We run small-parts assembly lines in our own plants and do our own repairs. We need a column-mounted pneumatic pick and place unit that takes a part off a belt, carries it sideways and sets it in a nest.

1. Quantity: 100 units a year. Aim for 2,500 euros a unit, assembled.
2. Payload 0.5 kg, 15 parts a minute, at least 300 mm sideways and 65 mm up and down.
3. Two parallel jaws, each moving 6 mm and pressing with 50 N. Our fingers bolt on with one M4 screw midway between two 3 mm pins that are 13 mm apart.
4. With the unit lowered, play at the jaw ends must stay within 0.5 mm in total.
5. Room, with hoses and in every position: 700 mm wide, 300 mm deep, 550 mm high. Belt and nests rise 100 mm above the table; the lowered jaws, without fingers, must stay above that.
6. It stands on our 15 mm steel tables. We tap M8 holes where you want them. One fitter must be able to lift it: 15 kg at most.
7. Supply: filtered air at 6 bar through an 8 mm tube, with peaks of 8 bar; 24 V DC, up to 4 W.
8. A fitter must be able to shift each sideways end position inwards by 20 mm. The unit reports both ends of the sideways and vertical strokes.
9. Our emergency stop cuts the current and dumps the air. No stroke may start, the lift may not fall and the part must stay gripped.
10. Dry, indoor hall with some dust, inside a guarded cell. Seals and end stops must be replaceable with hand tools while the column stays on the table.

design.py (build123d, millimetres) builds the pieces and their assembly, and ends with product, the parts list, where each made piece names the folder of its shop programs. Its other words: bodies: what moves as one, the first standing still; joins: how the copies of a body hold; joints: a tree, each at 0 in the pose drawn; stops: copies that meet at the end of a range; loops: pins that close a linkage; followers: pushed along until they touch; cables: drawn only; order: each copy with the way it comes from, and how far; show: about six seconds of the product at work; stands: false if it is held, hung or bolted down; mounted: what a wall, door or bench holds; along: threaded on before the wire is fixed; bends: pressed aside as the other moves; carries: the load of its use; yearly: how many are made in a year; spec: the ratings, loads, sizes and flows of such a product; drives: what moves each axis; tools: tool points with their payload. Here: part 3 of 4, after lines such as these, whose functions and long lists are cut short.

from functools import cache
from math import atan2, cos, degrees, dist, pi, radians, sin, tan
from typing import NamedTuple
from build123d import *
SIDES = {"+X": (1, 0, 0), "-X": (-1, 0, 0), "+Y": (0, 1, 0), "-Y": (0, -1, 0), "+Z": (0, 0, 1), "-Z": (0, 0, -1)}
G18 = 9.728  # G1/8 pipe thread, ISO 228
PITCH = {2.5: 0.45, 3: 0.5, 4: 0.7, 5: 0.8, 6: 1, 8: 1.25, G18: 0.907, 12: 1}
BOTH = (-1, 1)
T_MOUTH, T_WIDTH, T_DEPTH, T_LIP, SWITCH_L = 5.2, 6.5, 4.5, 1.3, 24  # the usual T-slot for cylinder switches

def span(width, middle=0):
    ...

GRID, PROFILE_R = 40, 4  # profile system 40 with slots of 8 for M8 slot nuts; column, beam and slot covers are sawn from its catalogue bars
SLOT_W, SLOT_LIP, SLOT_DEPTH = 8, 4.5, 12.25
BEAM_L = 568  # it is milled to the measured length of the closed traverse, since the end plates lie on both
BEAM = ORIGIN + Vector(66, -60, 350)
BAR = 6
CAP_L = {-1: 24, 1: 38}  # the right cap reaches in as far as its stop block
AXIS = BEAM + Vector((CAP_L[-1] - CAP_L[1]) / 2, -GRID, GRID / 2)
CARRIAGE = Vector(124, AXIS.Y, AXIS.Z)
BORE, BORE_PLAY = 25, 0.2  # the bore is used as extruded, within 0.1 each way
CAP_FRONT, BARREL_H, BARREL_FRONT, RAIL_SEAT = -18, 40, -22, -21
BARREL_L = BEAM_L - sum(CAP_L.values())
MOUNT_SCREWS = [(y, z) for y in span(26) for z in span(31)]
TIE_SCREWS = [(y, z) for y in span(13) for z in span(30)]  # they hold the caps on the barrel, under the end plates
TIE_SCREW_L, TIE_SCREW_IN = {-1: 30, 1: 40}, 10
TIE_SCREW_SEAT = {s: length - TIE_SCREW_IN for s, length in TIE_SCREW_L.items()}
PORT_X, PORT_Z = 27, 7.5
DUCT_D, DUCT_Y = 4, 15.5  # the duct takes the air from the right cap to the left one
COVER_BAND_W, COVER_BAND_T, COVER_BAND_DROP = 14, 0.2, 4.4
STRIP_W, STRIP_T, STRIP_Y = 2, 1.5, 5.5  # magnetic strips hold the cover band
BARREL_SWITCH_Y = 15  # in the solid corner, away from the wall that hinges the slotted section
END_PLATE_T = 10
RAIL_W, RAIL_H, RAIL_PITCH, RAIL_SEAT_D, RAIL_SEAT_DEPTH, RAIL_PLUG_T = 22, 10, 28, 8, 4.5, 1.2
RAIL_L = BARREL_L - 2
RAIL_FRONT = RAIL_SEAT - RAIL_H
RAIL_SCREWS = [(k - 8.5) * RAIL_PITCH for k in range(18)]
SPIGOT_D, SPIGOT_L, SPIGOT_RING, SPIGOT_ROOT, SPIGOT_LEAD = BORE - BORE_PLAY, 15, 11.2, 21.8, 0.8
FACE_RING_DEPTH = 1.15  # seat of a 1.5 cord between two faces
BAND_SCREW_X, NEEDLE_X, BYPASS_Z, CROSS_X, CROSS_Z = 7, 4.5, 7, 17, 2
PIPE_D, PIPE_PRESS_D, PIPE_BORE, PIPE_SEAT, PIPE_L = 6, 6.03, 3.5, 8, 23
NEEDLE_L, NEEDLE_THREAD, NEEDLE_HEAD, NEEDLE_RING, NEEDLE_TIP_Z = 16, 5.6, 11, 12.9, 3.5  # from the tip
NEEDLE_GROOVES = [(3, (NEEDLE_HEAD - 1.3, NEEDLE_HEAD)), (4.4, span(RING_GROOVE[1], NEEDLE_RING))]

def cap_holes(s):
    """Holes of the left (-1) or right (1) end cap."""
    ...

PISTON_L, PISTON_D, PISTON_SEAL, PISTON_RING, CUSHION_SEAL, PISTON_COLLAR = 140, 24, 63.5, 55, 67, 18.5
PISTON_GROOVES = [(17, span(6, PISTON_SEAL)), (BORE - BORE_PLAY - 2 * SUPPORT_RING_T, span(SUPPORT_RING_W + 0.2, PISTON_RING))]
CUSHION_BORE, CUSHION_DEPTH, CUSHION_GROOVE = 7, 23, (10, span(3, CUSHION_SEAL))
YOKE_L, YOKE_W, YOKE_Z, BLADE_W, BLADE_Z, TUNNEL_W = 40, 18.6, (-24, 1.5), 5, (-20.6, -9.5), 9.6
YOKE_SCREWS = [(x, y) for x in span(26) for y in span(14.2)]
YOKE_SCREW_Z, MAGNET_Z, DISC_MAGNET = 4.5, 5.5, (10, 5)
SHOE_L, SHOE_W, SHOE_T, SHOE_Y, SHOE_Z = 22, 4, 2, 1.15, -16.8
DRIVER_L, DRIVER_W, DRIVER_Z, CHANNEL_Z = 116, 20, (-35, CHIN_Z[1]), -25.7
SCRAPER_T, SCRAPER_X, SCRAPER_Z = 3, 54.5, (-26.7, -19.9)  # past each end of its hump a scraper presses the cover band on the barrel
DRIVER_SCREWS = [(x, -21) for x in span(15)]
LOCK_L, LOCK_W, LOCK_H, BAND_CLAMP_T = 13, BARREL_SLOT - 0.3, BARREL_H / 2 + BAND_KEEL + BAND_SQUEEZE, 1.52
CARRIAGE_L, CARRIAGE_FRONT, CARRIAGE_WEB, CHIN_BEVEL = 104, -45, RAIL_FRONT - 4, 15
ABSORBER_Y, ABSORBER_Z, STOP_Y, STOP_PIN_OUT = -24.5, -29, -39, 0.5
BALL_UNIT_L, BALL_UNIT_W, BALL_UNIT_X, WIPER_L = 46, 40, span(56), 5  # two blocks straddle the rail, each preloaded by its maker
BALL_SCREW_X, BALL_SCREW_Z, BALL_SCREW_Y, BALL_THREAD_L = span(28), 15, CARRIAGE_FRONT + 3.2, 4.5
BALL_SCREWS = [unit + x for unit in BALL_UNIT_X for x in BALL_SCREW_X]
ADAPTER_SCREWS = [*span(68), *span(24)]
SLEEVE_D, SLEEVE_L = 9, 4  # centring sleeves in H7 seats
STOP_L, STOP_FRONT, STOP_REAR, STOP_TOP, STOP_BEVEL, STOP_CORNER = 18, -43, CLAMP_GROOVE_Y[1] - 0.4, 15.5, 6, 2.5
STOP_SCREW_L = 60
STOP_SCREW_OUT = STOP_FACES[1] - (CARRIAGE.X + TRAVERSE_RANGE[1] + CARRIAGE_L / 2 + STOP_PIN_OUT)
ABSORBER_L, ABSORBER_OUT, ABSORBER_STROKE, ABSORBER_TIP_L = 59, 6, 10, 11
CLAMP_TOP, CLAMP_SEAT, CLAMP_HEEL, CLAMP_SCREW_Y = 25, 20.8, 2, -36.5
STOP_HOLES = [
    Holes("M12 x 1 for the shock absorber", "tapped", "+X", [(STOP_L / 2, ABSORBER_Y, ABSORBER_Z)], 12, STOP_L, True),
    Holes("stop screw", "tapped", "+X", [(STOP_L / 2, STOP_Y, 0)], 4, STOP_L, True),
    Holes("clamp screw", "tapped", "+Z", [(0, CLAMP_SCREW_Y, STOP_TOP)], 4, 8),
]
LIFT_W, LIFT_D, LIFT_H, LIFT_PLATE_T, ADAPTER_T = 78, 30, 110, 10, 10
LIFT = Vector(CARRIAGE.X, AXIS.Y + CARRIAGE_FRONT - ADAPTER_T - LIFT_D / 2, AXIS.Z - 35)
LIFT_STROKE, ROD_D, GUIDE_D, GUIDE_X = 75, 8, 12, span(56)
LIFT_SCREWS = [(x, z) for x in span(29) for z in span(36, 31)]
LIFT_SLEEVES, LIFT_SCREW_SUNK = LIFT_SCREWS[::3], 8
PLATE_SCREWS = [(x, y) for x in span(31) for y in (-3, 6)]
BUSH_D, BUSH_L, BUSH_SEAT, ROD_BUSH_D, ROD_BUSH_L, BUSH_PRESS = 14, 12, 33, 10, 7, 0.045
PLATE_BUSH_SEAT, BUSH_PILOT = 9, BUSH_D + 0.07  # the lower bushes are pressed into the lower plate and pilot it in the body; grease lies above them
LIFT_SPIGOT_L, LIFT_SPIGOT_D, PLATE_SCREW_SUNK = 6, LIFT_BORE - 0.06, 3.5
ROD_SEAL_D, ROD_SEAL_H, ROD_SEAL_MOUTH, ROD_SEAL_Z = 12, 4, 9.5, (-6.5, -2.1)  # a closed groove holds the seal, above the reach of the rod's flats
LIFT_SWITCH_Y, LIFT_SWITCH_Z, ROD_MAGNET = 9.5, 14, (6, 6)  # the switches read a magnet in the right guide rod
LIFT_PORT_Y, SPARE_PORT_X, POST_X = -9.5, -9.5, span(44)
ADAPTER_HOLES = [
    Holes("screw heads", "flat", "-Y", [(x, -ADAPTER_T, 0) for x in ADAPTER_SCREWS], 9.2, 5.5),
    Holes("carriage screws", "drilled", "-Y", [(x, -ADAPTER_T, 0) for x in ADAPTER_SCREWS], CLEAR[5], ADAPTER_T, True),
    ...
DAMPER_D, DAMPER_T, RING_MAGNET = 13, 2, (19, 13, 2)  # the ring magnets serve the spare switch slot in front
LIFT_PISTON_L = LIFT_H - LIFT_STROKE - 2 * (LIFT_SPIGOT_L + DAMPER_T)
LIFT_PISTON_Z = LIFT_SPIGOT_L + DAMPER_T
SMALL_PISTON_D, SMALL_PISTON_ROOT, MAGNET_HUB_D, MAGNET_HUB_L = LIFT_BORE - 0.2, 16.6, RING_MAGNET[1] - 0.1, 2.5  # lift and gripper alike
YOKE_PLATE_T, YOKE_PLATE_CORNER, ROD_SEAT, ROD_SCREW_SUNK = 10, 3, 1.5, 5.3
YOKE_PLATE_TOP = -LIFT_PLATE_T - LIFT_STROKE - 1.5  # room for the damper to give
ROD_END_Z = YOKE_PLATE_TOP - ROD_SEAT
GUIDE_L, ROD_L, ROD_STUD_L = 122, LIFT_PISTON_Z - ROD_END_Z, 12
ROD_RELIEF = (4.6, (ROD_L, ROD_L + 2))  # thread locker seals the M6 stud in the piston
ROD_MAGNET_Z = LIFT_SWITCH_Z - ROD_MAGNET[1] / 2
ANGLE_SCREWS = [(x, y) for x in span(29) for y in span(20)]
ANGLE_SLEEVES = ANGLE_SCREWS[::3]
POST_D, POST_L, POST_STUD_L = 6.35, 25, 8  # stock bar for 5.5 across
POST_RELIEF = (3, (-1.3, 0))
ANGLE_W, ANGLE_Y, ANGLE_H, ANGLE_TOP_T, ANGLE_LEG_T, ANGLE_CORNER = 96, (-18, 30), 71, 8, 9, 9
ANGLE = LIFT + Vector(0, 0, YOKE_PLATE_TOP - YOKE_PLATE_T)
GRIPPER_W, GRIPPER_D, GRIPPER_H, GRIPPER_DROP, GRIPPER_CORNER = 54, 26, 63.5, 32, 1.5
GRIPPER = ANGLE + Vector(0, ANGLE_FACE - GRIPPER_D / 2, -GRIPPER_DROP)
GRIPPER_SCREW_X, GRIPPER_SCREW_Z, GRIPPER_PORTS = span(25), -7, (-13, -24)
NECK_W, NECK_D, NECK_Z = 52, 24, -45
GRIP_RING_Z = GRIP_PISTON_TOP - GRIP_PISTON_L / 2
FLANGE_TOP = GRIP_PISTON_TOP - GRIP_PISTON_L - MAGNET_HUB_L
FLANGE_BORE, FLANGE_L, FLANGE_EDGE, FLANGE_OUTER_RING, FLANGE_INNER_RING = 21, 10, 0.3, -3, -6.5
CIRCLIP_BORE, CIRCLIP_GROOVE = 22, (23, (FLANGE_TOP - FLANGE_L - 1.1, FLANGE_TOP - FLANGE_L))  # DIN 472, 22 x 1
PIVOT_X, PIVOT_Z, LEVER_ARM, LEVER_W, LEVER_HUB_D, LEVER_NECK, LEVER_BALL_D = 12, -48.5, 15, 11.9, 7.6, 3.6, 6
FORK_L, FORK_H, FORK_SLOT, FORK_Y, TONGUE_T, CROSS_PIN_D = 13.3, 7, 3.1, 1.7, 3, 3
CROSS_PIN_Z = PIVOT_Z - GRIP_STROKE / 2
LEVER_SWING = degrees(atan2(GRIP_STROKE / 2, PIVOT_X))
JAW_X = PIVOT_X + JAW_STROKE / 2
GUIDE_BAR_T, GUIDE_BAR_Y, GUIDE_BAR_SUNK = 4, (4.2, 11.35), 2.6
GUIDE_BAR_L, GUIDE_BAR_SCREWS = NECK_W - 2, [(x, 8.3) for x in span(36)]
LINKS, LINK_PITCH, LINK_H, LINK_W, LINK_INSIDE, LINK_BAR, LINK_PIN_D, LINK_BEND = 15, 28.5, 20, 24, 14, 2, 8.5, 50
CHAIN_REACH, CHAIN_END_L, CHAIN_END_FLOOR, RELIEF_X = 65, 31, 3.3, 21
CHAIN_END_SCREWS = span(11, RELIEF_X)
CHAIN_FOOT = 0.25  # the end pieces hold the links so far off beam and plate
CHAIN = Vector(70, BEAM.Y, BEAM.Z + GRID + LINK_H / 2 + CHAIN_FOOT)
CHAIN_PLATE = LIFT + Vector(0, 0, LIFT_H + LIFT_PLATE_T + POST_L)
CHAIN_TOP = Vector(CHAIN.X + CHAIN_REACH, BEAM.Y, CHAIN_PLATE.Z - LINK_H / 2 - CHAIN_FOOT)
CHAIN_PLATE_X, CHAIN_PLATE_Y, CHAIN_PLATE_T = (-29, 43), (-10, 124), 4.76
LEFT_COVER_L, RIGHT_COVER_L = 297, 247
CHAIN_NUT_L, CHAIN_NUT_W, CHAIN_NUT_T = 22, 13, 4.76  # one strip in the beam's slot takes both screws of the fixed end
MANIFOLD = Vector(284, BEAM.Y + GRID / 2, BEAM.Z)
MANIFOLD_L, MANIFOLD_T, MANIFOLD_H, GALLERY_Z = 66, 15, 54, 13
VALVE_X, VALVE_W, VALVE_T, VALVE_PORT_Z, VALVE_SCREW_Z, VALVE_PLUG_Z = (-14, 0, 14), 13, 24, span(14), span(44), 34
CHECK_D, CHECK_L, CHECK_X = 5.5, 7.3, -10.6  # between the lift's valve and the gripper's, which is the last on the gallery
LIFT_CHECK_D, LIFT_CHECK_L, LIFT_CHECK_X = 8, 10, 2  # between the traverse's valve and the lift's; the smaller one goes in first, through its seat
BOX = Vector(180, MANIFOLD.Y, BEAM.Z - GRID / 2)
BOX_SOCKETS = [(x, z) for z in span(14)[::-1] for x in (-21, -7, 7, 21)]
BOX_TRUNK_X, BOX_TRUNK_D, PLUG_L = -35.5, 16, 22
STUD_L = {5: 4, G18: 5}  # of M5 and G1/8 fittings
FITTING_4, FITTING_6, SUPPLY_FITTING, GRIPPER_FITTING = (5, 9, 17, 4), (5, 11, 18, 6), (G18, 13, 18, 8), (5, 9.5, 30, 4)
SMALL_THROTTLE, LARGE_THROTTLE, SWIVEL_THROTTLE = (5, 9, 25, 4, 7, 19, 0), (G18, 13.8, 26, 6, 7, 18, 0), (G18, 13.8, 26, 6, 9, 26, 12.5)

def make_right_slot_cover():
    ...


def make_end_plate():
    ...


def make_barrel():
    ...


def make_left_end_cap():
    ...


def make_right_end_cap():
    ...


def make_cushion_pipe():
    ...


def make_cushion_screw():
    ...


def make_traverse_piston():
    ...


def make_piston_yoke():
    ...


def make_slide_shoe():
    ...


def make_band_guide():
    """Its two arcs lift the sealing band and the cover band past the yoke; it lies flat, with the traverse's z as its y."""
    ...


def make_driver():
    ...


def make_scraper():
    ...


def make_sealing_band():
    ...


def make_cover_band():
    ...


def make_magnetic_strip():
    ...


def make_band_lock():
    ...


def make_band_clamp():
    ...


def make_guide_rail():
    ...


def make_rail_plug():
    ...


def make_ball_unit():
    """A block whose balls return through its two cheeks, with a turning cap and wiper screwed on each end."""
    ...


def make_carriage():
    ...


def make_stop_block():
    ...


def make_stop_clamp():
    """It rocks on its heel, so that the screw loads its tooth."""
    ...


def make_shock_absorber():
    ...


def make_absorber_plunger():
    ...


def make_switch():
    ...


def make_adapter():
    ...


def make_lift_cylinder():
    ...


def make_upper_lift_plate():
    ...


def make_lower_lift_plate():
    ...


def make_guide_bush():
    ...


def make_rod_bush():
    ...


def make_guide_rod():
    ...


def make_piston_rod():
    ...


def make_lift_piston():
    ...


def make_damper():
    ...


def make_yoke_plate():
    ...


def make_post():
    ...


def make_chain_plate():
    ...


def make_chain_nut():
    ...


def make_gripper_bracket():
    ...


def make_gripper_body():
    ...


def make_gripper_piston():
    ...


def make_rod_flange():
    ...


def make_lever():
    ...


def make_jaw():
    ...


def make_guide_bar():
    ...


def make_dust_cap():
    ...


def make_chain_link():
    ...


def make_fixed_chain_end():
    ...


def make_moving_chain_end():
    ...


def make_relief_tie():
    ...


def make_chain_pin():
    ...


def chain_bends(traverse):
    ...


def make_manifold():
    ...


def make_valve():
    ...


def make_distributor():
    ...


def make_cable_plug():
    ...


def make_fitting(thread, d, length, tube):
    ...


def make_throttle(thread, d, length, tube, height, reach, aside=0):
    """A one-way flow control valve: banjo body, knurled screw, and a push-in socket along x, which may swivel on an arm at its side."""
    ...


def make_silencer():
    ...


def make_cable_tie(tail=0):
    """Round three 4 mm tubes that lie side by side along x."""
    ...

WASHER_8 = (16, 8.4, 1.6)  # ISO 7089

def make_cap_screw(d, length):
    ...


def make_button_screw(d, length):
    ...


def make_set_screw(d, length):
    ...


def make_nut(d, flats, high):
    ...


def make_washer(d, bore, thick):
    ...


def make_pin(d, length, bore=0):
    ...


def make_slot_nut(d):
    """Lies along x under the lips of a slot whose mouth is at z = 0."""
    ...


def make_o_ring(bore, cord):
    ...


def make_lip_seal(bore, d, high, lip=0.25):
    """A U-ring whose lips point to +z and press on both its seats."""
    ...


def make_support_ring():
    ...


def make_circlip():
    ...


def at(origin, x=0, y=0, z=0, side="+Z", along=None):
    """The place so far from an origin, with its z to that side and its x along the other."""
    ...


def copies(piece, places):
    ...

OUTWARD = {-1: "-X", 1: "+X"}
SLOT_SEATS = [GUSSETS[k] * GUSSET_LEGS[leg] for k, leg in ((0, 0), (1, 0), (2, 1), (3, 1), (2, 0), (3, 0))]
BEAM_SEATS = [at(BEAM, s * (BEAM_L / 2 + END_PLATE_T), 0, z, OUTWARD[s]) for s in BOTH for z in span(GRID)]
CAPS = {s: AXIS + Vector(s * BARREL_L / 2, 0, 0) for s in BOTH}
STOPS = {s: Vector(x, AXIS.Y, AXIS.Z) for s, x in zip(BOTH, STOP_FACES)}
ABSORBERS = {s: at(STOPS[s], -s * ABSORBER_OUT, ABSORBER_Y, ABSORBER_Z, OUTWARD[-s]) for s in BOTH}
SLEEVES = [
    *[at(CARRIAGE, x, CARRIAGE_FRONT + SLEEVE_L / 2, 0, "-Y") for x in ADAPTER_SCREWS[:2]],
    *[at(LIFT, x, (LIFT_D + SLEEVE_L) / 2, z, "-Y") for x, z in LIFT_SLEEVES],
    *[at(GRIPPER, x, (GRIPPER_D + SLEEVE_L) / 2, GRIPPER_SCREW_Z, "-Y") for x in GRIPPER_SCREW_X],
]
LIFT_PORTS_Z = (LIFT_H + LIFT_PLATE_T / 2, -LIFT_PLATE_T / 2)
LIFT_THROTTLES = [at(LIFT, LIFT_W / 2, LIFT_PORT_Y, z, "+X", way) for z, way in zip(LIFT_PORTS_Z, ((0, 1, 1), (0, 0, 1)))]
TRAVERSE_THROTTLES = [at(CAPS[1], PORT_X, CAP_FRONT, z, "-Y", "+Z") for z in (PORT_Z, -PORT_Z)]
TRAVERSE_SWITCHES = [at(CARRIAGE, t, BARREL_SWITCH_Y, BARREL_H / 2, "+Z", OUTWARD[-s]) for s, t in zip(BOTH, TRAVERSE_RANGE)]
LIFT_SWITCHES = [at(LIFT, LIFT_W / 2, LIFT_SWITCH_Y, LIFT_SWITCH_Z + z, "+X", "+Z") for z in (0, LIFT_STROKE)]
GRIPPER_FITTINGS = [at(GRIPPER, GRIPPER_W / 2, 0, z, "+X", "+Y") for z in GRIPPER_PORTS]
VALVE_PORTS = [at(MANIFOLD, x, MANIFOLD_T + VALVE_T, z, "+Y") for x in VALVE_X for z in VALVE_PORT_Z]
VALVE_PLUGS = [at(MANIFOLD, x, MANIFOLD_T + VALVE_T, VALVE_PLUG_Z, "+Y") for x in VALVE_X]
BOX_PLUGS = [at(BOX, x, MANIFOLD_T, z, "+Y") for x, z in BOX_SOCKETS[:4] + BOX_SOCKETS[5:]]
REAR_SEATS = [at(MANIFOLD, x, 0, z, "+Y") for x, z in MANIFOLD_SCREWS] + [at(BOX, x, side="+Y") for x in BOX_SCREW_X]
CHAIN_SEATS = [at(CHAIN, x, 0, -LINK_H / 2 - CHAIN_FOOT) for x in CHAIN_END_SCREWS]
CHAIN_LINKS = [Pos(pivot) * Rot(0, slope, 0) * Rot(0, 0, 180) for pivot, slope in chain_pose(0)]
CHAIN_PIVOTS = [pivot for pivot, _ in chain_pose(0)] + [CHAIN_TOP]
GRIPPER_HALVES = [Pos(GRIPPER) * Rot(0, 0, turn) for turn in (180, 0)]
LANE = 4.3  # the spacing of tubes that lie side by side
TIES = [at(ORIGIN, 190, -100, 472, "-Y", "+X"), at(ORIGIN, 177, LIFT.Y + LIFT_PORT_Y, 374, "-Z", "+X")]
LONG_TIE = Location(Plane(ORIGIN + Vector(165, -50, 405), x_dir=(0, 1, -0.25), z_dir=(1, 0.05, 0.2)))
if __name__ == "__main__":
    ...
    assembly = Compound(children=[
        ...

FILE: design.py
        at(BEAM, (BEAM_L - RIGHT_COVER_L - 1) / 2, 0, GRID, "-Z") * make_right_slot_cover(),  # Right slot cover-1
        *copies(make_end_plate(), [at(BEAM, x) for x in span(BEAM_L + END_PLATE_T)]),  # End plate
        *copies(make_cap_screw(8, 25), [seat * Pos(0, 0, WASHER_8[2]) for seat in BEAM_SEATS]),  # Beam screw
        *copies(make_cap_screw(4, 20), [at(CAPS[s], s * (CAP_L[s] + END_PLATE_T), y, z, OUTWARD[s]) for s in BOTH for y, z in MOUNT_SCREWS]),  # Mounting screw
        *copies(make_cap_screw(3, TIE_SCREW_L[-1]), [at(CAPS[-1], -TIE_SCREW_SEAT[-1], y, z, "-X") for y, z in TIE_SCREWS]),  # Tie screw
        *copies(make_cap_screw(3, TIE_SCREW_L[1]), [at(CAPS[1], TIE_SCREW_SEAT[1], y, z, "+X") for y, z in TIE_SCREWS]),  # Long tie screw
        Pos(AXIS) * make_barrel(),  # Barrel-1
        Pos(CAPS[-1]) * make_left_end_cap(),  # Left end cap-1
        Pos(CAPS[1]) * make_right_end_cap(),  # Right end cap-1
        *copies(make_o_ring(21.5, 2), [at(CAPS[s], -s * SPIGOT_RING, side="+X") for s in BOTH]),  # Cap O-ring
        *copies(make_o_ring(4, 1.5), [at(CAPS[s], s * FACE_RING_DEPTH / 2, DUCT_Y, PORT_Z, "+X") for s in BOTH]),  # Duct O-ring
        *copies(make_cushion_pipe(), [at(CAPS[s], -s * SPIGOT_L, side=OUTWARD[-s]) for s in BOTH]),  # Cushion pipe
        *copies(make_cushion_screw(), [at(CAPS[s], s * NEEDLE_X, 0, NEEDLE_TIP_Z) for s in BOTH]),  # Cushion screw
        *copies(make_o_ring(4.2, 1), [at(CAPS[s], s * NEEDLE_X, 0, NEEDLE_TIP_Z + NEEDLE_RING) for s in BOTH]),  # Needle O-ring
        *copies(make_set_screw(5, 5), [at(CAPS[-1], -CROSS_X, BARREL_H / 2, CROSS_Z, "+Y"), at(CAPS[1], PORT_X, 0, -BARREL_H / 2, "-Z"), *[at(LIFT, SPARE_PORT_X, -LIFT_D / 2, z, "-Y") for z in LIFT_PORTS_Z]]),  # Port plug
        Pos(AXIS) * make_sealing_band(),  # Sealing band-1
        Pos(AXIS) * make_cover_band(),  # Cover band-1
        *copies(make_magnetic_strip(), [at(AXIS, 0, y, -BARREL_H / 2) for y in span(2 * STRIP_Y)]),  # Magnetic strip
        *copies(make_band_lock(), [at(CAPS[s], -s * BAND_SCREW_X, 0, -BARREL_H / 2) for s in BOTH]),  # Band lock
        *copies(make_band_clamp(), [at(CAPS[s], -s * BAND_SCREW_X, 0, -BARREL_H / 2 - COVER_BAND_T, "-Z") for s in BOTH]),  # Band clamp
        *copies(make_button_screw(3, 14), [at(CAPS[s], -s * BAND_SCREW_X, 0, -BARREL_H / 2 - COVER_BAND_T - BAND_CLAMP_T, "-Z") for s in BOTH]),  # Band screw
        Pos(AXIS) * make_guide_rail(),  # Guide rail-1
        *copies(make_cap_screw(3, 10), [at(AXIS, x, RAIL_FRONT + RAIL_SEAT_DEPTH, 0, "-Y") for x in RAIL_SCREWS]),  # Rail screw
        *copies(make_rail_plug(), [at(AXIS, x, RAIL_FRONT, 0, "-Y") for x in RAIL_SCREWS]),  # Rail plug
        *copies(make_stop_block(), [at(STOPS[s], s * STOP_L / 2) for s in BOTH]),  # Stop block
        *copies(make_stop_clamp(), [at(STOPS[s], s * STOP_L / 2) for s in BOTH]),  # Stop clamp
        *copies(make_cap_screw(4, 12), [at(STOPS[s], s * STOP_L / 2, CLAMP_SCREW_Y, CLAMP_SEAT) for s in BOTH]),  # Clamp screw
        *copies(make_set_screw(4, STOP_SCREW_L), [at(STOPS[s], s * (STOP_SCREW_L - STOP_SCREW_OUT), STOP_Y, 0, OUTWARD[s]) for s in BOTH]),  # Stop screw
        *copies(make_nut(4, 7, 2), [at(STOPS[s], 0, STOP_Y, 0, OUTWARD[-s]) for s in BOTH]),  # Stop nut
        *copies(make_shock_absorber(), ABSORBERS.values()),  # Shock absorber
        *copies(make_absorber_plunger(), ABSORBERS.values()),  # Absorber plunger
        *copies(make_nut(12, 14, 4), [at(STOPS[s], 0, ABSORBER_Y, ABSORBER_Z, OUTWARD[-s], "+Y") for s in BOTH]),  # Absorber nut
        *copies(make_switch(), TRAVERSE_SWITCHES + LIFT_SWITCHES),  # Switch
        Pos(CARRIAGE) * make_traverse_piston(),  # Traverse piston-1
        *copies(make_lip_seal(PISTON_GROOVES[0][0], BORE, 5.5, 0.4), [at(CARRIAGE, s * PISTON_SEAL, side=OUTWARD[s]) for s in BOTH]),  # Piston seal
        *copies(make_support_ring(), [at(CARRIAGE, s * PISTON_RING, side="+X") for s in BOTH]),  # Support ring
        *copies(make_lip_seal(PIPE_D, CUSHION_GROOVE[0], 2.8), [at(CARRIAGE, s * CUSHION_SEAL, side=OUTWARD[s]) for s in BOTH]),  # Cushion seal

        at(CARRIAGE, z=MAGNET_Z) * make_pin(*DISC_MAGNET),  # Disc magnet-1
        Pos(CARRIAGE) * make_piston_yoke(),  # Piston yoke-1
        *copies(make_slide_shoe(), [at(CARRIAGE, 0, s * SHOE_Y, SHOE_Z, side) for s, side in zip(BOTH, ("-Y", "+Y"))]),  # Slide shoe
        *copies(make_band_guide(), [at(CARRIAGE, y=s * BLADE_W / 2, side=side, along=OUTWARD[s]) for s, side in zip(BOTH, ("+Y", "-Y"))]),  # Band guide
        *copies(make_cap_screw(2.5, 8), [at(CARRIAGE, x, y, YOKE_SCREW_Z) for x, y in YOKE_SCREWS]),  # Yoke screw
        Pos(CARRIAGE) * make_driver(),  # Driver-1
        *copies(make_scraper(), [at(CARRIAGE, s * SCRAPER_X - SCRAPER_T / 2, 0, SCRAPER_Z[0], "+X", "+Y") for s in BOTH]),  # Scraper
        *copies(make_cap_screw(4, 12), [at(CARRIAGE, x, y, DRIVER_Z[0], "-Z") for x, y in DRIVER_SCREWS]),  # Driver screw
        Pos(CARRIAGE) * make_carriage(),  # Carriage-1
        *copies(make_ball_unit(), [at(CARRIAGE, x) for x in BALL_UNIT_X]),  # Ball unit
        *copies(make_cap_screw(3, 10), [at(CARRIAGE, x, BALL_SCREW_Y, z, "-Y") for x in BALL_SCREWS for z in span(2 * BALL_SCREW_Z)]),  # Ball unit screw
        *copies(make_cap_screw(6, 10), [at(CARRIAGE, s * (CARRIAGE_L / 2 - 6), ABSORBER_Y, ABSORBER_Z, OUTWARD[s]) for s in BOTH]),  # Anvil screw
        *copies(make_pin(5, 10), [at(CARRIAGE, s * (CARRIAGE_L / 2 + STOP_PIN_OUT), STOP_Y, 0, OUTWARD[-s]) for s in BOTH]),  # Stop pin
        at(CARRIAGE, y=CARRIAGE_FRONT) * make_adapter(),  # Adapter-1
        *copies(make_cap_screw(5, 14), [at(CARRIAGE, x, CARRIAGE_FRONT - ADAPTER_T + ADAPTER_HOLES[0].depth, 0, "-Y") for x in ADAPTER_SCREWS]),  # Adapter screw
        *copies(make_pin(SLEEVE_D - 0.03, SLEEVE_L, 6.4), SLEEVES),  # Centring sleeve
        Pos(LIFT) * make_lift_cylinder(),  # Lift cylinder-1
        *copies(make_cap_screw(5, 30), [at(LIFT, x, LIFT_SCREW_SUNK - LIFT_D / 2, z, "-Y") for x, z in LIFT_SCREWS]),  # Lift screw
        at(LIFT, z=LIFT_H) * make_upper_lift_plate(),  # Upper lift plate-1
        Pos(LIFT) * make_lower_lift_plate(),  # Lower lift plate-1
        *copies(make_cap_screw(3, 12), [at(LIFT, x, y, z, side) for z, side in ((LIFT_H + LIFT_PLATE_T - PLATE_SCREW_SUNK, "+Z"), (PLATE_SCREW_SUNK - LIFT_PLATE_T, "-Z")) for x, y in PLATE_SCREWS]),  # Plate screw
        *copies(make_o_ring(20, 1.5), [at(LIFT, z=z) for z in (LIFT_H - FACE_RING_DEPTH / 2, FACE_RING_DEPTH / 2)]),  # Plate O-ring
        *copies(make_set_screw(3, 3), [at(LIFT, GUIDE_X[1], -LIFT_D / 2, z, "-Y") for z in LIFT_PORTS_Z]),  # Test plug
        *copies(make_guide_bush(), [at(LIFT, x, 0, z) for z in (BUSH_SEAT - BUSH_L, -PLATE_BUSH_SEAT) for x in GUIDE_X]),  # Guide bush
        at(LIFT, z=LIFT_SPIGOT_L - ROD_BUSH_L) * make_rod_bush(),  # Rod bush-1
        at(LIFT, z=ROD_SEAL_Z[0] + ROD_SEAL_H / 2) * make_lip_seal(ROD_D, ROD_SEAL_D, ROD_SEAL_H),  # Rod seal-1
        *copies(make_damper(), [at(LIFT, z=z) for z in (LIFT_SPIGOT_L, LIFT_PISTON_Z + LIFT_PISTON_L)]),  # Damper
        at(LIFT, z=LIFT_PISTON_Z) * make_lift_piston(),  # Lift piston-1
        *copies(make_o_ring(16.5, 2), [at(LIFT, z=LIFT_PISTON_Z + LIFT_PISTON_L / 2), at(GRIPPER, z=GRIP_RING_Z)]),  # Piston O-ring
        *copies(make_washer(*RING_MAGNET), [at(LIFT, z=LIFT_PISTON_Z + MAGNET_HUB_L, side="-Z"), at(LIFT, z=LIFT_PISTON_Z + LIFT_PISTON_L - MAGNET_HUB_L), at(GRIPPER, z=FLANGE_TOP + MAGNET_HUB_L, side="-Z")]),  # Ring magnet
        at(LIFT, z=ROD_END_Z) * make_piston_rod(),  # Piston rod-1
        *copies(make_guide_rod(), [at(LIFT, x, 0, ROD_END_Z) for x in GUIDE_X]),  # Guide rod
        at(LIFT, GUIDE_X[1], 0, ROD_MAGNET_Z) * make_pin(*ROD_MAGNET),  # Rod magnet-1
        at(LIFT, z=YOKE_PLATE_TOP) * make_yoke_plate(),  # Yoke plate-1
        *copies(make_cap_screw(5, 12), [at(ANGLE, x, 0, ROD_SCREW_SUNK, "-Z") for x in (0, *GUIDE_X)]),  # Rod screw
        *copies(make_post(), [at(CHAIN_PLATE, x, 0, -POST_L) for x in POST_X]),  # Post
        Pos(CHAIN_PLATE) * make_chain_plate(),  # Chain plate-1
        *copies(make_button_screw(4, 12), [at(CHAIN_PLATE, x, 0, CHAIN_PLATE_T) for x in POST_X] + [seat * Pos(0, 0, CHAIN_END_FLOOR) for seat in CHAIN_SEATS]),  # Button screw
        Pos(ANGLE) * make_gripper_bracket(),  # Gripper bracket-1
        *copies(make_pin(4, 12), [at(ANGLE, x, 0, -6) for x, _ in ANGLE_SLEEVES]),  # Bracket dowel
        *copies(make_cap_screw(4, 16), [at(ANGLE, x, y, -ANGLE_TOP_T, "-Z") for x, y in ANGLE_SCREWS]),  # Bracket screw
        Pos(GRIPPER) * make_gripper_body(),  # Gripper body-1
        *copies(make_cap_screw(4, 20), [at(GRIPPER, x, GRIPPER_D / 2 + ANGLE_LEG_T, GRIPPER_SCREW_Z, "+Y") for x in GRIPPER_SCREW_X]),  # Gripper screw
        Pos(GRIPPER) * make_gripper_piston(),  # Gripper piston-1
        at(GRIPPER, 0, -5, CROSS_PIN_Z, "+Y") * make_pin(CROSS_PIN_D, 10),  # Cross pin-1
        at(GRIPPER, z=FLANGE_TOP) * make_rod_flange(),  # Rod flange-1
        at(GRIPPER, z=FLANGE_TOP + FLANGE_OUTER_RING) * make_o_ring(18.5, 1.5),  # Flange O-ring-1
        at(GRIPPER, z=FLANGE_TOP + FLANGE_INNER_RING) * make_o_ring(7.5, 1.5),  # Rod O-ring-1
        at(GRIPPER, z=CIRCLIP_GROOVE[1][0] + 0.05) * make_circlip(),  # Circlip-1
        *copies(make_lever(), [half * Pos(PIVOT_X, 0, PIVOT_Z) * Rot(0, -LEVER_SWING, 0) for half in GRIPPER_HALVES]),  # Lever
        *copies(make_pin(4, NECK_D), [at(GRIPPER, s * PIVOT_X, -NECK_D / 2, PIVOT_Z, "+Y") for s in BOTH]),  # Pivot pin
        *copies(make_jaw(), [half * Pos(JAW_X, 0, 0) for half in GRIPPER_HALVES]),  # Jaw
        *copies(make_guide_bar(), [half * Pos(0, 0, -GRIPPER_H) for half in GRIPPER_HALVES]),  # Guide bar
        *copies(make_cap_screw(2.5, 6), [at(GRIPPER, x, s * y, GUIDE_BAR_SUNK - GUIDE_BAR_T - GRIPPER_H, "-Z") for s in BOTH for x, y in GUIDE_BAR_SCREWS]),  # Bar screw
        Pos(GRIPPER) * make_dust_cap(),  # Dust cap-1
        at(CHAIN, along="-X") * make_fixed_chain_end(),  # Fixed chain end-1
        *copies(make_chain_link(), CHAIN_LINKS),  # Chain link
        at(CHAIN_TOP, side="-Z") * make_moving_chain_end(),  # Moving chain end-1
        *copies(make_chain_pin(), [at(pivot, side=side) for pivot in CHAIN_PIVOTS for side in ("-Y", "+Y")]),  # Chain pin
        *copies(make_button_screw(4, 8), [at(CHAIN_TOP, x, 0, LINK_H / 2 + CHAIN_FOOT - CHAIN_END_FLOOR, "-Z") for x in CHAIN_END_SCREWS]),  # Chain end screw
        at(CHAIN, RELIEF_X, 0, -LINK_H / 2 - CHAIN_FOOT - SLOT_LIP - CHAIN_NUT_T) * make_chain_nut(),  # Chain nut-1
        *copies(make_slot_nut(4), REAR_SEATS),  # Slot nut M4
        Pos(MANIFOLD) * make_manifold(),  # Manifold-1
        at(MANIFOLD, CHECK_X, MANIFOLD_T / 2, 0, "+X") * make_pin(CHECK_D, CHECK_L, 2.5),  # Check valve-1
        at(MANIFOLD, LIFT_CHECK_X, MANIFOLD_T / 2, 0, "+X") * make_pin(LIFT_CHECK_D, LIFT_CHECK_L, 4),  # Lift check valve-1
        at(MANIFOLD, VALVE_X[0], MANIFOLD_T) * make_valve(),  # Gripper valve-1
        at(MANIFOLD, VALVE_X[1], MANIFOLD_T) * make_valve(),  # Lift valve-1
        at(MANIFOLD, VALVE_X[2], MANIFOLD_T) * make_valve(),  # Traverse valve-1
        *copies(make_cap_screw(3, 30), [at(MANIFOLD, x, MANIFOLD_T + VALVE_T, z, "+Y") for x in VALVE_X for z in VALVE_SCREW_Z]),  # Valve screw
        Pos(BOX) * make_distributor(),  # Distributor-1
        *copies(make_cap_screw(4, 25), [seat * Pos(0, 0, MANIFOLD_T) for seat in REAR_SEATS]),  # Rear screw
        *copies(make_cable_plug(), BOX_PLUGS + VALVE_PLUGS),  # Cable plug
        at(MANIFOLD, MANIFOLD_L / 2, MANIFOLD_T / 2, 0, "+X") * make_fitting(*SUPPLY_FITTING),  # Supply fitting-1
        *copies(make_silencer(), [at(MANIFOLD, MANIFOLD_L / 2, MANIFOLD_T / 2, z, "+X", "+Y") for z in span(2 * GALLERY_Z)]),  # Silencer
        *copies(make_fitting(*FITTING_4), VALVE_PORTS[:4]),  # Small fitting
        *copies(make_fitting(*FITTING_6), VALVE_PORTS[4:]),  # Large fitting
        *copies(make_fitting(*GRIPPER_FITTING), GRIPPER_FITTINGS),  # Gripper fitting
        *copies(make_throttle(*SMALL_THROTTLE), LIFT_THROTTLES),  # Lift throttle
        TRAVERSE_THROTTLES[0] * make_throttle(*LARGE_THROTTLE),  # Traverse throttle-1
        TRAVERSE_THROTTLES[1] * make_throttle(*SWIVEL_THROTTLE),  # Swivel throttle-1
        *copies(make_cable_tie(), TIES),  # Cable tie
        *copies(make_relief_tie(), [at(CHAIN, RELIEF_X), at(CHAIN_TOP, RELIEF_X, side="-Z")]),  # Relief tie
        LONG_TIE * make_cable_tie(58),  # Long cable tie-1
    ])


# ================================================================ tubes and cables


def mouth(body, place, x=0, z=0, way=(0, 0, 1)):
    """Where a tube or cable meets the part at that place, and the way that it runs there."""
    point = (place * Pos(x, 0, z)).position
    return body, point, (place * Pos(x, 0, z) * Pos(*way)).position - point


def into(end):
    return end[0], end[1], -end[2]


def socket(body, place, throttle):
    return mouth(body, place * Pos(0, throttle[6], 0), throttle[5], throttle[4], (1, 0, 0))


def via(body, *points):
    """Points (x, y, z), or (x, y, z, side) where the way is fixed."""
    return [(body, Vector(p[:3]), Vector(SIDES[p[3]]) if len(p) > 3 else None) for p in points]


def through_tie(body, place, lane):
    return mouth(body, place, lane * LANE)


def through_chain(lane, layer):
    """From the fixed end to the moving end: lanes count from the front, layers from the outside of the bend."""
    y, z = lane * LANE, layer * LANE / 2
    links = [mouth(f"link {k + 1}", place * Pos(0, -y, 0), LINK_PITCH / 2, z, (1, 0, 0)) for k, place in enumerate(CHAIN_LINKS)]
    return [*via("frame", (CHAIN.X + CHAIN_END_L, CHAIN.Y + y, CHAIN.Z + z, "-X")), *links, *via("carriage", (CHAIN_TOP.X + CHAIN_END_L, CHAIN.Y + y, CHAIN_TOP.Z - z, "+X"))]


def cable(d, finish, *stations):
    through = []
    for k, (body, point, way) in enumerate(stations):
        if way is None:
            way = (point - stations[k - 1][1]).normalized() + (stations[k + 1][1] - point).normalized()
        through.append([body, [round(v, 2) for v in point], [round(v, 3) for v in way.normalized()]])
    return {"d": d, "finish": finish, "through": through}


BLUE, BLACK, GREY = "#1565c0 plastic", "black plastic", "grey plastic"
VALVE_MOUTHS = [mouth("frame", place, z=fitting[2]) for place, fitting in zip(VALVE_PORTS, [FITTING_4] * 4 + [FITTING_6] * 2)]
BOX_MOUTHS = [mouth("frame", place, z=PLUG_L) for place in BOX_PLUGS]
SWITCH_MOUTHS = [mouth(body, place, SWITCH_L / 2, -T_DEPTH / 2, (1, 0, 0)) for body, places in (("frame", TRAVERSE_SWITCHES), ("carriage", LIFT_SWITCHES)) for place in places]
GRIPPER_MOUTHS = [into(mouth("slide", place, z=GRIPPER_FITTING[2])) for place in GRIPPER_FITTINGS]
SLOT_Y, SLOT_Z = AXIS.Y + BARREL_SWITCH_Y, AXIS.Z + (BARREL_H - T_DEPTH) / 2


def to_carriage(lane):
    """The way of the three tubes that are tied together before and behind the chain."""
    return [*[into(mouth("frame", LONG_TIE, lane * LANE, z)) for z in (8, 0)], *through_chain(lane, -1), mouth("carriage", TIES[0], lane * LANE, -16), through_tie("carriage", TIES[0], lane)]


TUBES = [
    cable(  # lift down
        4, BLUE, VALVE_MOUTHS[3], *via("frame", (258, 45, 375), (230, 12, 395), (207, -34, 419)), *to_carriage(-1),
        *via("carriage", (175, -135, 485)), into(socket("carriage", LIFT_THROTTLES[0], SMALL_THROTTLE)),
    ),
    cable(  # lift up
        4, BLACK, VALVE_MOUTHS[2], *via("frame", (258, 45, 361), (230, 8, 385), (206, -39, 412), (184, -55, 419), (158, -60, 421)), *through_chain(-1, 1),
        *via("carriage", (186, -84, 478, "-Y"), (180, -138, 476, "-Y"), (178.5, -164, 456), (173, -177, 416)), through_tie("carriage", TIES[1], -1),
        into(socket("carriage", LIFT_THROTTLES[1], SMALL_THROTTLE)),
    ),
    cable(  # gripper open
        4, BLUE, VALVE_MOUTHS[1], *via("frame", (249, 37, 375), (224, 16, 393), (203, -31, 418)), *to_carriage(0),
        *via("carriage", (186, -142, 483, "-Y"), (184, -168, 459), (183, -177, 421)), through_tie("carriage", TIES[1], 1),
        *via("slide", (267, -167, 249, "-Z"), (247, -165, 209)), GRIPPER_MOUTHS[0],
    ),
    cable(  # gripper shut
        4, BLACK, VALVE_MOUTHS[0], *via("frame", (249, 37, 360), (219, 20, 391), (199, -28, 417)), *to_carriage(1),
        *via("carriage", (190.5, -140, 483, "-Y"), (188.5, -164, 459), (182, -170, 421)), through_tie("carriage", TIES[1], 0),
        *via("slide", (269, -160, 245, "-Z"), (248, -160, 203)), GRIPPER_MOUTHS[1],
    ),
    cable(  # traverse to the right
        6, BLUE, VALVE_MOUTHS[5], *via("frame", (328, 46, 368, "+X"), (364, 16, 371), (372, -28, 397), (347, -80, 439)),
        into(socket("frame", TRAVERSE_THROTTLES[0], LARGE_THROTTLE)),
    ),
    cable(  # traverse to the left
        6, BLACK, VALVE_MOUTHS[4], *via("frame", (327, 46, 354, "+X"), (359, 19, 360), (361, -28, 397), (339, -80, 439)),
        into(socket("frame", TRAVERSE_THROTTLES[1], SWIVEL_THROTTLE)),
    ),
]
LEADS = [
    cable(  # switch: traverse at the left
        2.5, GREY, SWITCH_MOUTHS[0], *via("frame", (110, SLOT_Y, SLOT_Z, "+X"), (138, SLOT_Y, 403, "+X"), (151, -72, 403), (140, -45, 405)),
        *via("frame", (120, -36, 417), (97, -36, 425), (66, -32, 414), (70, -10, 386), (135, 14, 361)), into(BOX_MOUTHS[0]),
    ),
    cable(  # switch: traverse at the right
        2.5, GREY, SWITCH_MOUTHS[1], *via("frame", (196, SLOT_Y, 403, "-X"), (184, -72, 403), (190, -45, 403), (196, -15, 391), (200, 12, 367)), into(BOX_MOUTHS[3]),
    ),
    cable(  # switch: lift down
        2.5, GREY, BOX_MOUTHS[1], *via("frame", (174, 12, 365), (180, -20, 403), (162, -42, 428), (128, -56, 422)), *through_chain(0, 1),
        *via("carriage", (179, -74, 472), (165, -92, 469), (135, -108, 459), (125, -120, 441), (148, -134, 432), (168, -146, 426), (168, -160.5, 409)),
        into(mouth("carriage", LIFT_SWITCHES[0], 28, -T_DEPTH / 2, (1, 0, 0))), into(SWITCH_MOUTHS[2]),
    ),
    cable(  # switch: lift up
        2.5, GREY, BOX_MOUTHS[2], *via("frame", (187, 12, 365), (184, -16, 403), (168, -41, 432), (128, -52, 423)), *through_chain(1, 1),
        *via("carriage", (184, -74, 473), (171, -97, 473), (148, -110, 478), (128, -118, 464), (141, -126, 447), (164, -138, 459), (170.5, -157, 462)), into(SWITCH_MOUTHS[3]),
    ),
    *[  # valve coils
        cable(2.5, GREY, mouth("frame", place, z=PLUG_L), *via("frame", (258 + 8 * k, 48 + 5 * k, 387), (228 - 3 * k, 45 + 5 * k, 349)), into(BOX_MOUTHS[6 - k]))
        for k, place in enumerate(VALVE_PLUGS)
    ],
]

# ================================================================ product

ALUMINIUM, EXTRUDED, STAINLESS, BRONZE, BRASS = "aluminium 6061-T6", "aluminium 6063-T6", "stainless steel 303", "phosphor bronze", "brass C360"
CHAIN_SET, GUIDE_SET, ABSORBER_SET = "drag chain 16 x 14 inside, pitch 28.5, R 35", "linear ball guide, wide rail 22 x 10 with two preloaded blocks", "hydraulic shock absorber M12x1, stroke 10, 6 J"


def made(material, finish, *names):
    return {name: {"folder": name.lower().replace(" ", "_"), "material": material, "finish": finish} for name in names}


def bought(name, material, finish, grams, **more):
    return {"bought": name, "material": material, "finish": finish, "grams": grams, **more}


def thread(male, d, start, end):
    return {"male": male, "d": d, "pitch": PITCH[d], "from": list(start), "to": list(end)}


def stud(d, length):
    return [thread(True, d, (0, 0, 0), (0, 0, -length))]


def each(name, *numbers):
    """The copies 1 to n of a piece, or those from m to n."""
    first, last = (1, *numbers)[-2:]
    return [f"{name}-{k}" for k in range(first, last + 1)]


def put(names, side=None, travel=0, **more):
    step = {"put": [names] if isinstance(names, str) else names, **more}
    return {**step, "from": list(SIDES.get(side, side)), "travel": travel} if side else step


def at_both_ends(name, travel, count=1, way=1):
    return [put(each(name, k * count + 1, (k + 1) * count), OUTWARD[s * way], travel) for k, s in enumerate(BOTH)]


def group(name, *steps):
    return {"group": name, "steps": list(steps)}


def bolted(seat, side):
    return [put(f"Washer M8-{seat}", side, 12), put(f"Gusset screw-{seat}" if seat <= len(SLOT_SEATS) else f"Table screw-{seat - len(SLOT_SEATS)}", side, 30)]


def slide(name, on, moves, point, side, limits):
    return {"name": name, "type": "slide", "on": on, "moves": moves, "at": list(point), "axis": list(SIDES[side]), "range": list(limits)}


def hinge(name, on, moves, point, side, limits, **more):
    return {**slide(name, on, moves, point, side, limits), "type": "hinge", **more}


def thrust(bore, rod_d=0):
    return round(BAR / 10 * pi * (bore**2 - rod_d**2) / 4)


def air(mouth, chamber, bore):
    return {"of": "air", "bar": BAR, "in": list(mouth), "out": list(chamber), "bore": bore}


def traversing(start, end, step=10, speed=300):
    """The carriage runs, and the chain rolls along with it."""
    way = step if end > start else -step
    return [
        {"move": {"traverse": t, **{f"chain {k + 1}": round(now - drawn, 3) for k, (drawn, now) in enumerate(zip(chain_bends(0), chain_bends(t)))}}, "seconds": step / speed, "steady": True}
        for t in range(start + way, end + way, way)
    ]


def dipping(grip):
    return [{"move": {"lift": 0}, "seconds": 0.45}, {"move": {"grip": grip}, "seconds": 0.3}, {"move": {"lift": LIFT_STROKE}, "seconds": 0.45}]


VALVES = {"Gripper valve": "5/2 bistable solenoid valve", "Lift valve": "5/3 solenoid valve, centre closed", "Traverse valve": "5/3 solenoid valve, centre pressurised"}
VALVE_THREADS = [*[thread(False, 5, (0, VALVE_T, z), (0, VALVE_T - 6, z)) for z in VALVE_PORT_Z], {**thread(False, 8, (0, VALVE_T, VALVE_PLUG_Z), (0, VALVE_T - 8, VALVE_PLUG_Z)), "pitch": 1}]
PIECES = {
    **made(EXTRUDED, "anodised aluminium", "Column", "Beam", "Barrel"),
    **made("PP", "#c4c6c8 plastic", "Slot cover", "Left slot cover", "Right slot cover"),
    **made("aluminium A356", "cast aluminium", "Gusset bracket"),
    **made(ALUMINIUM, "anodised aluminium", "End plate", "Left end cap", "Right end cap", "Stop block", "Stop clamp", "Carriage", "Adapter", "Lift cylinder", "Upper lift plate", "Lower lift plate", "Chain plate", "Gripper bracket", "Gripper body", "Manifold"),
    **made(ALUMINIUM, "black anodised aluminium", "Driver"),
    **made(ALUMINIUM, "aluminium", "Traverse piston", "Piston yoke", "Band lock", "Lift piston"),
    **made(BRASS, "brass", "Cushion pipe", "Cushion screw", "Rod flange"),
    **made(BRONZE, "bronze", "Guide bush", "Rod bush", "Guide bar"),
    **made(STAINLESS, "stainless steel", "Guide rod", "Piston rod", "Gripper piston"),
    **made("alloy steel 42CrMo4", "nickel", "Post"),  # from quenched and tempered bar
    **made("stainless steel 304", "stainless steel", "Band clamp"),
    **made("mild steel S235", "zinc steel", "Yoke plate", "Chain nut"),
    **made("case-hardening steel 16MnCr5", "steel", "Lever", "Jaw"),
    **made("acetal (POM)", "white plastic", "Slide shoe", "Band guide"),
    **made("rubber NBR", "black rubber", "Damper", "Scraper"),
    **made("PA12", "#0a6fc8 plastic", "Dust cap"),
    **{name: {"bought": size, **({"finish": "zinc steel"} if size.startswith(("ISO4762", "ISO7380")) else {})} for name, size in {
        "Washer M8": "ISO7089 M8", "Gusset screw": "ISO4762 M8x18", "Beam screw": "ISO4762 M8x25", "Mounting screw": "ISO4762 M4x20", "Tie screw": "ISO4762 M3x30", "Long tie screw": "ISO4762 M3x40",
        "Port plug": "ISO4026 M5x5", "Test plug": "ISO4026 M3x3", "Band screw": "ISO7380 M3x14", "Rail screw": "ISO4762 M3x10", "Clamp screw": "ISO4762 M4x12",
        "Stop nut": "ISO4035 M4", "Yoke screw": "ISO4762 M2.5x8", "Driver screw": "ISO4762 M4x12", "Ball unit screw": "ISO4762 M3x10",
        "Anvil screw": "ISO4762 M6x10", "Stop pin": "ISO2338 5x10", "Adapter screw": "ISO4762 M5x14", "Lift screw": "ISO4762 M5x30", "Plate screw": "ISO4762 M3x12",
        "Rod screw": "ISO4762 M5x12", "Button screw": "ISO7380 M4x12", "Bracket dowel": "ISO2338 4x12", "Bracket screw": "ISO4762 M4x16", "Gripper screw": "ISO4762 M4x20",
        "Pivot pin": "ISO2338 4x24", "Bar screw": "ISO4762 M2.5x6", "Chain end screw": "ISO7380 M4x8", "Valve screw": "ISO4762 M3x30",
        "Rear screw": "ISO4762 M4x25", "Rod magnet": "MAGNET 6x6", "Cap O-ring": "ORING 21.5x2", "Duct O-ring": "ORING 4x1.5", "Needle O-ring": "ORING 4.2x1",
        "Plate O-ring": "ORING 20x1.5", "Piston O-ring": "ORING 16.5x2", "Flange O-ring": "ORING 18.5x1.5", "Rod O-ring": "ORING 7.5x1.5",
    }.items()},
    "Table screw": {"bought": "ISO7380 M8x18", "finish": "blackened steel", "hosted": True},  # its thread is in the user's table, not in a machine
    "Stop screw": bought("hardened stop screw M4 x 60 with hexagon socket", "steel", "zinc steel", 5, threads=stud(4, STOP_SCREW_L)),
    "Cross pin": bought("hardened and ground dowel pin ISO 8734 A, 3 m6 x 10, 550 to 650 HV", "bearing steel 100Cr6", "steel", 0.55),  # the levers' forks slide on it, greased
    "Disc magnet": bought("neodymium disc magnet N42 10 x 5, magnetised across its diameter, with a pole mark", "NdFeB", "chrome", 2.9),
    "Column cap": bought("profile end cap 80 x 80", "PA6-GF30", BLACK, 34),
    "Slot nut M8": bought("slot nut 8 M8 with spring ball", "steel", "zinc steel", 10, threads=[thread(False, 8, (0, 0, -2.5), (0, 0, -11))]),
    "Slot nut M4": bought("slot nut 8 M4 with spring ball", "steel", "zinc steel", 11, threads=[thread(False, 4, (0, 0, -2.5), (0, 0, -11))]),
    "Sealing band": bought("cord-reinforced polyurethane sealing band with barbed keel for a 25 mm rodless cylinder", "TPU", "white plastic", 11, flexible=True),
    "Cover band": bought("stainless cover band 14 x 0.2 for a rodless cylinder", "stainless spring steel 301", "stainless steel", 12, flexible=True),
    "Magnetic strip": bought("self-adhesive magnetic strip 2 x 1.5", "rubber", "black rubber", 6),
    "Piston seal": bought("pneumatic piston lip seal 25 x 17 x 5.5", "rubber NBR", "black rubber", 1.5),
    "Cushion seal": bought("cushion lip seal 6 x 10 x 2.8", "rubber NBR", "black rubber", 0.2),
    "Rod seal": bought("rod seal with scraper 8 x 12 x 4", "rubber NBR", "black rubber", 0.3),
    "Support ring": bought("slit piston guide ring 5.6 x 1.5 for a 25 mm bore", "acetal (POM)", "white plastic", 0.9, flexible=True),
    "Ring magnet": bought("ring magnet 19 x 13 x 2", "ferrite", "dark grey plastic", 1.5),
    "Circlip": bought("circlip DIN 472 22 x 1", "spring steel", "blackened steel", 1, flexible=True),
    "Guide rail": bought(GUIDE_SET, "bearing steel 100Cr6", "blackened steel", 820),
    "Ball unit": bought(GUIDE_SET, "bearing steel 100Cr6", "steel", 75, threads=[thread(False, 3, (x, CARRIAGE_WEB, z), (x, CARRIAGE_WEB + BALL_THREAD_L, z)) for x in BALL_SCREW_X for z in span(2 * BALL_SCREW_Z)]),
    "Rail plug": bought("rail hole cap 8", "PA6", "#333333 plastic", 0.1),
    "Centring sleeve": bought("centring sleeve 9 x 6.4 x 4", "stainless steel 303", "stainless steel", 1),
    "Shock absorber": bought(ABSORBER_SET, "steel", "brass", 40, threads=stud(12, ABSORBER_L - 16.5)),
    "Absorber plunger": bought(ABSORBER_SET, "steel", "white plastic", 4),
    "Absorber nut": bought("lock nut M12x1, 14 across flats", "steel", "zinc steel", 2, threads=[thread(False, 12, (0, 0, 0), (0, 0, 4))]),
    "Switch": bought("magnetic cylinder switch for a T-slot, 24 V DC 0.1 A, with clamp screw", "PA6", BLACK, 1),
    "Chain link": bought(CHAIN_SET, "PA6-GF30", "#26262a plastic", 7),
    "Fixed chain end": bought(CHAIN_SET, "PA6-GF30", "#26262a plastic", 9),
    "Moving chain end": bought(CHAIN_SET, "PA6-GF30", "#26262a plastic", 9),
    "Chain pin": bought(CHAIN_SET, "acetal (POM)", "#e2d23c plastic", 0.4),
    **{name: bought(f"{kind}, M5, two coils 24 V DC 1 W, hand overrides, with base gasket", "aluminium", "aluminium", 55, threads=VALVE_THREADS) for name, kind in VALVES.items()},
    "Distributor": bought("sensor and actuator distributor, 8 x M8 with two signals each, M16 trunk of 19 poles, 24 V DC 2 A", "PBT-GF30", BLACK, 80, threads=[{**thread(False, 8, (x, MANIFOLD_T, z), (x, MANIFOLD_T - 8, z)), "pitch": 1} for x, z in BOX_SOCKETS]),
    "Cable plug": bought("keyed M8 cable plug, 4 poles", "PA6", BLACK, 4, threads=[{**stud(8, 6)[0], "pitch": 1}]),
    "Supply fitting": bought("push-in fitting G1/8 for 8 mm tube", "brass", "nickel", 10, threads=stud(G18, STUD_L[G18])),
    "Check valve": bought("press-in check valve cartridge 5.5 x 7.3", "stainless steel 303", "stainless steel", 1),
    "Lift check valve": bought("press-in check valve cartridge 8 x 10", "stainless steel 303", "stainless steel", 3),
    "Silencer": bought("sintered silencer M5", "sintered bronze", "bronze", 3, threads=stud(5, STUD_L[5])),
    "Small fitting": bought("push-in fitting M5 for 4 mm tube", "brass", "nickel", 4, threads=stud(5, STUD_L[5])),
    "Large fitting": bought("push-in fitting M5 for 6 mm tube", "brass", "nickel", 5, threads=stud(5, STUD_L[5])),
    "Gripper fitting": bought("long push-in fitting M5 for 4 mm tube", "brass", BLACK, 6, threads=stud(5, STUD_L[5])),
    "Lift throttle": bought("one-way flow control valve M5 for 4 mm tube", "brass", BLACK, 12, threads=stud(5, STUD_L[5])),
    "Traverse throttle": bought("one-way flow control valve G1/8 for 6 mm tube", "brass", BLACK, 20, threads=stud(G18, STUD_L[G18])),
    "Swivel throttle": bought("one-way flow control valve G1/8 with swivel outlet for 6 mm tube", "brass", BLACK, 22, threads=stud(G18, STUD_L[G18])),
    "Cable tie": bought("cable tie 2.5, trimmed", "PA6", "white plastic", 0.2, flexible=True),
    "Relief tie": bought("cable tie 2.5, black, trimmed", "PA6", BLACK, 0.2, flexible=True),
    "Long cable tie": bought("cable tie 2.5 x 100", "PA6", "light grey plastic", 0.3, flexible=True),
}
PIECES["Piston rod"]["threads"] = [thread(True, 6, (0, 0, ROD_L + ROD_STUD_L), (0, 0, ROD_RELIEF[1][1]))]
PIECES["Lift piston"]["threads"] = [thread(False, 6, (0, 0, 0), (0, 0, LIFT_PISTON_L))]
PIECES["Stop block"]["threads"] = [thread(False, h.d, h.at[0], Vector(h.at[0]) - Vector(STOP_L, 0, 0)) for h in STOP_HOLES[:2]]
PIECES["Post"]["threads"] = [thread(True, 4, (0, 0, POST_RELIEF[1][0]), (0, 0, -POST_STUD_L))]
PIECES["Upper lift plate"]["threads"] = [thread(False, 4, (x, 0, 0), (x, 0, LIFT_PLATE_T)) for x in POST_X]
PIECES["Cushion screw"]["threads"] = [thread(True, 4, (0, 0, NEEDLE_THREAD), (0, 0, NEEDLE_GROOVES[0][1][0]))]
for s, cap in zip(BOTH, ("Left end cap", "Right end cap")):
    PIECES[cap]["threads"] = [thread(False, 4, h.at[0], Vector(h.at[0]) - Vector(0, 0, h.depth)) for h in cap_holes(s) if h.name == "cushion screw"]

END_CAPS = ["Left end cap-1", "Right end cap-1"]
BODIES = {
    "frame": ["Column-1"],
    "carriage": [
        "Carriage-1", "Traverse piston-1", "Piston yoke-1", "Disc magnet-1", "Driver-1", "Adapter-1", "Lift cylinder-1", "Upper lift plate-1", "Lower lift plate-1",
        "Rod bush-1", "Rod seal-1", "Damper-1", "Chain plate-1", "Moving chain end-1", "Relief tie-2", *each("Port plug", 3, 4), *each("Switch", 3, 4),
        *[copy for name in ("Piston seal", "Support ring", "Cushion seal", "Slide shoe", "Band guide", "Scraper", "Driver screw", "Ball unit", "Anvil screw", "Stop pin", "Plate O-ring", "Test plug", "Post", "Button screw", "Chain end screw", "Lift throttle", "Cable tie") for copy in each(name, 2)],
        *[copy for name in ("Yoke screw", "Adapter screw", "Centring sleeve", "Lift screw", "Guide bush") for copy in each(name, 4)],
        *each("Ball unit screw", 8), *each("Plate screw", 8),
    ],
    "slide": [
        "Yoke plate-1", "Lift piston-1", "Piston O-ring-1", "Damper-2", "Piston rod-1", "Rod magnet-1", "Gripper bracket-1", "Gripper body-1", "Rod flange-1", "Flange O-ring-1", "Rod O-ring-1", "Circlip-1", "Dust cap-1",
        *[copy for name in ("Ring magnet", "Guide rod", "Bracket dowel", "Gripper screw", "Pivot pin", "Guide bar", "Gripper fitting") for copy in each(name, 2)],
        *each("Centring sleeve", 5, 6), *each("Rod screw", 3), *each("Bracket screw", 4), *each("Bar screw", 4),
    ],
    "gripper piston": ["Gripper piston-1", "Piston O-ring-2", "Ring magnet-3", "Cross pin-1"],
    **{f"{hand} {body}": [f"{name}-{k + 1}"] for k, hand in enumerate(("left", "right")) for body, name in (("lever", "Lever"), ("jaw", "Jaw"), ("plunger", "Absorber plunger"))},
    **{f"link {k}": [f"Chain link-{k}", *each("Chain pin", 2 * k + 1, 2 * k + 2)] for k in range(1, LINKS + 1)},
}
HANDS = [(k + 1, s, hand) for k, (s, hand) in enumerate(zip(BOTH, ("left", "right")))]

TRAVERSE_STEPS = [
    group("yoke", put("Piston yoke-1"), put("Slide shoe-1", "-Y", 15), put("Slide shoe-2", "+Y", 15), put(each("Band guide", 2), "-Y", 20)),
    group(
        "traverse piston",
        put("Traverse piston-1"), put("Disc magnet-1", "+Z", 10), *at_both_ends("Support ring", 25), *at_both_ends("Piston seal", 15), *at_both_ends("Cushion seal", 10),
        put("Sealing band-1", "-Z", 20), put("@yoke", "-Z", 25), put(each("Yoke screw", 4), "+Z", 20),
    ),
    *[
        step
        for k, s, hand in HANDS
        for step in (
            group(f"{hand} needle", put(f"Cushion screw-{k}"), put(f"Needle O-ring-{k}", "+Z", 8)),
            group(f"{hand} cap", put(END_CAPS[k - 1]), put([f"Cushion pipe-{k}", f"Duct O-ring-{k}"], OUTWARD[-s], 20), put(f"Cap O-ring-{k}", OUTWARD[-s], 35), put(f"@{hand} needle", "+Z", 20), put(f"Port plug-{k}", "+Y" if s < 0 else "-Z", 10)),
            group(f"{hand} stop", put(f"Stop block-{k}"), put([f"Shock absorber-{k}", f"Absorber plunger-{k}"], OUTWARD[s], 50), put(f"Absorber nut-{k}", OUTWARD[-s], 35)),
        )
    ],
    group("driver", put("Driver-1"), put(each("Scraper", 2), "+Z", 10)),
    group("table", put("Carriage-1"), *at_both_ends("Anvil screw", 20), *at_both_ends("Stop pin", 15)),
    group(
        "traverse",
        put("Barrel-1"), put(each("Magnetic strip", 2), "-Z", 10), *at_both_ends("Switch", 110), put("@traverse piston", "+X", BARREL_L + 10),
        put("Guide rail-1", "-Y", 20), put(each("Rail screw", len(RAIL_SCREWS)), "-Y", 20), put(each("Rail plug", len(RAIL_SCREWS)), "-Y", 10),
        put(each("Ball unit", 2), "+X", RAIL_L / 2), put("@table", "-Y", 30), put(each("Ball unit screw", 8), "-Y", 25), put("@left cap", "-X", 45), put("@right cap", "+X", 45),
        put(each("Tie screw", 4), "-X", 40), put(each("Long tie screw", 4), "+X", 55),
        put(each("Band lock", 2), "-Z", 15), put("Cover band-1", "-Z", 25), put(each("Band clamp", 2), "-Z", 15), put(each("Band screw", 2), "-Z", 20),
        put("@driver", "-Z", 25), put(each("Driver screw", 2), "-Z", 20), put("Traverse throttle-1", "-Y", 30), put("Swivel throttle-1", "-Y", 30),
        *[put(f"@{hand} stop", path=[[0, 0, -4], [0, -30, 0]]) for _, _, hand in HANDS], put(each("Stop clamp", 2), "+Z", 15), put(each("Clamp screw", 2), "+Z", 20),
        *at_both_ends("Stop screw", 40), *at_both_ends("Stop nut", 35, way=-1),
    ),
]
LIFT_STEPS = [
    group("lift piston", put("Lift piston-1"), put("Piston O-ring-1", "+Z", 15), put("Ring magnet-1", "-Z", 10), put("Ring magnet-2", "+Z", 10), put("Damper-2", "+Z", 10)),
    group(  # the greased rod goes in stud first, behind a tapered nose on the stud, so that its flats never pass the seal
        "rod cap",
        put("Lower lift plate-1"), put(["Rod bush-1", *each("Guide bush", 3, 4)], "+Z", 15), put(["Damper-1", "Plate O-ring-2"], "+Z", 15), put("Rod seal-1", "-Z", 10), put(["Port plug-4", "Test plug-2"], "-Y", 10),
        put("Piston rod-1", "-Z", 40), put("@lift piston", "+Z", 20),
    ),
    group("sensed rod", put("Guide rod-2"), put("Rod magnet-1", "+Z", 25)),
    group("closing cap", put("Upper lift plate-1"), put("Plate O-ring-1", "-Z", 15), put(["Port plug-3", "Test plug-1"], "-Y", 10)),
    group(
        "lift",
        put("Lift cylinder-1"), put(each("Guide bush", 2), "-Z", 40), put("@rod cap", "-Z", 40), put(each("Plate screw", 5, 8), "-Z", 20),
        put("Switch-3", "+Z", LIFT_H), put("Switch-4", "+Z", 40), put("@closing cap", "+Z", 15), put(each("Plate screw", 4), "+Z", 20),
        put("Guide rod-1", "-Z", 50), put("@sensed rod", "-Z", 50), put("Yoke plate-1", "-Z", 10), put(each("Rod screw", 3), "-Z", 25), put(each("Bracket dowel", 2), "-Z", 10),
        put(each("Lift throttle", 2), "+X", 10), put(each("Post", 2), "+Z", 15),
    ),
]
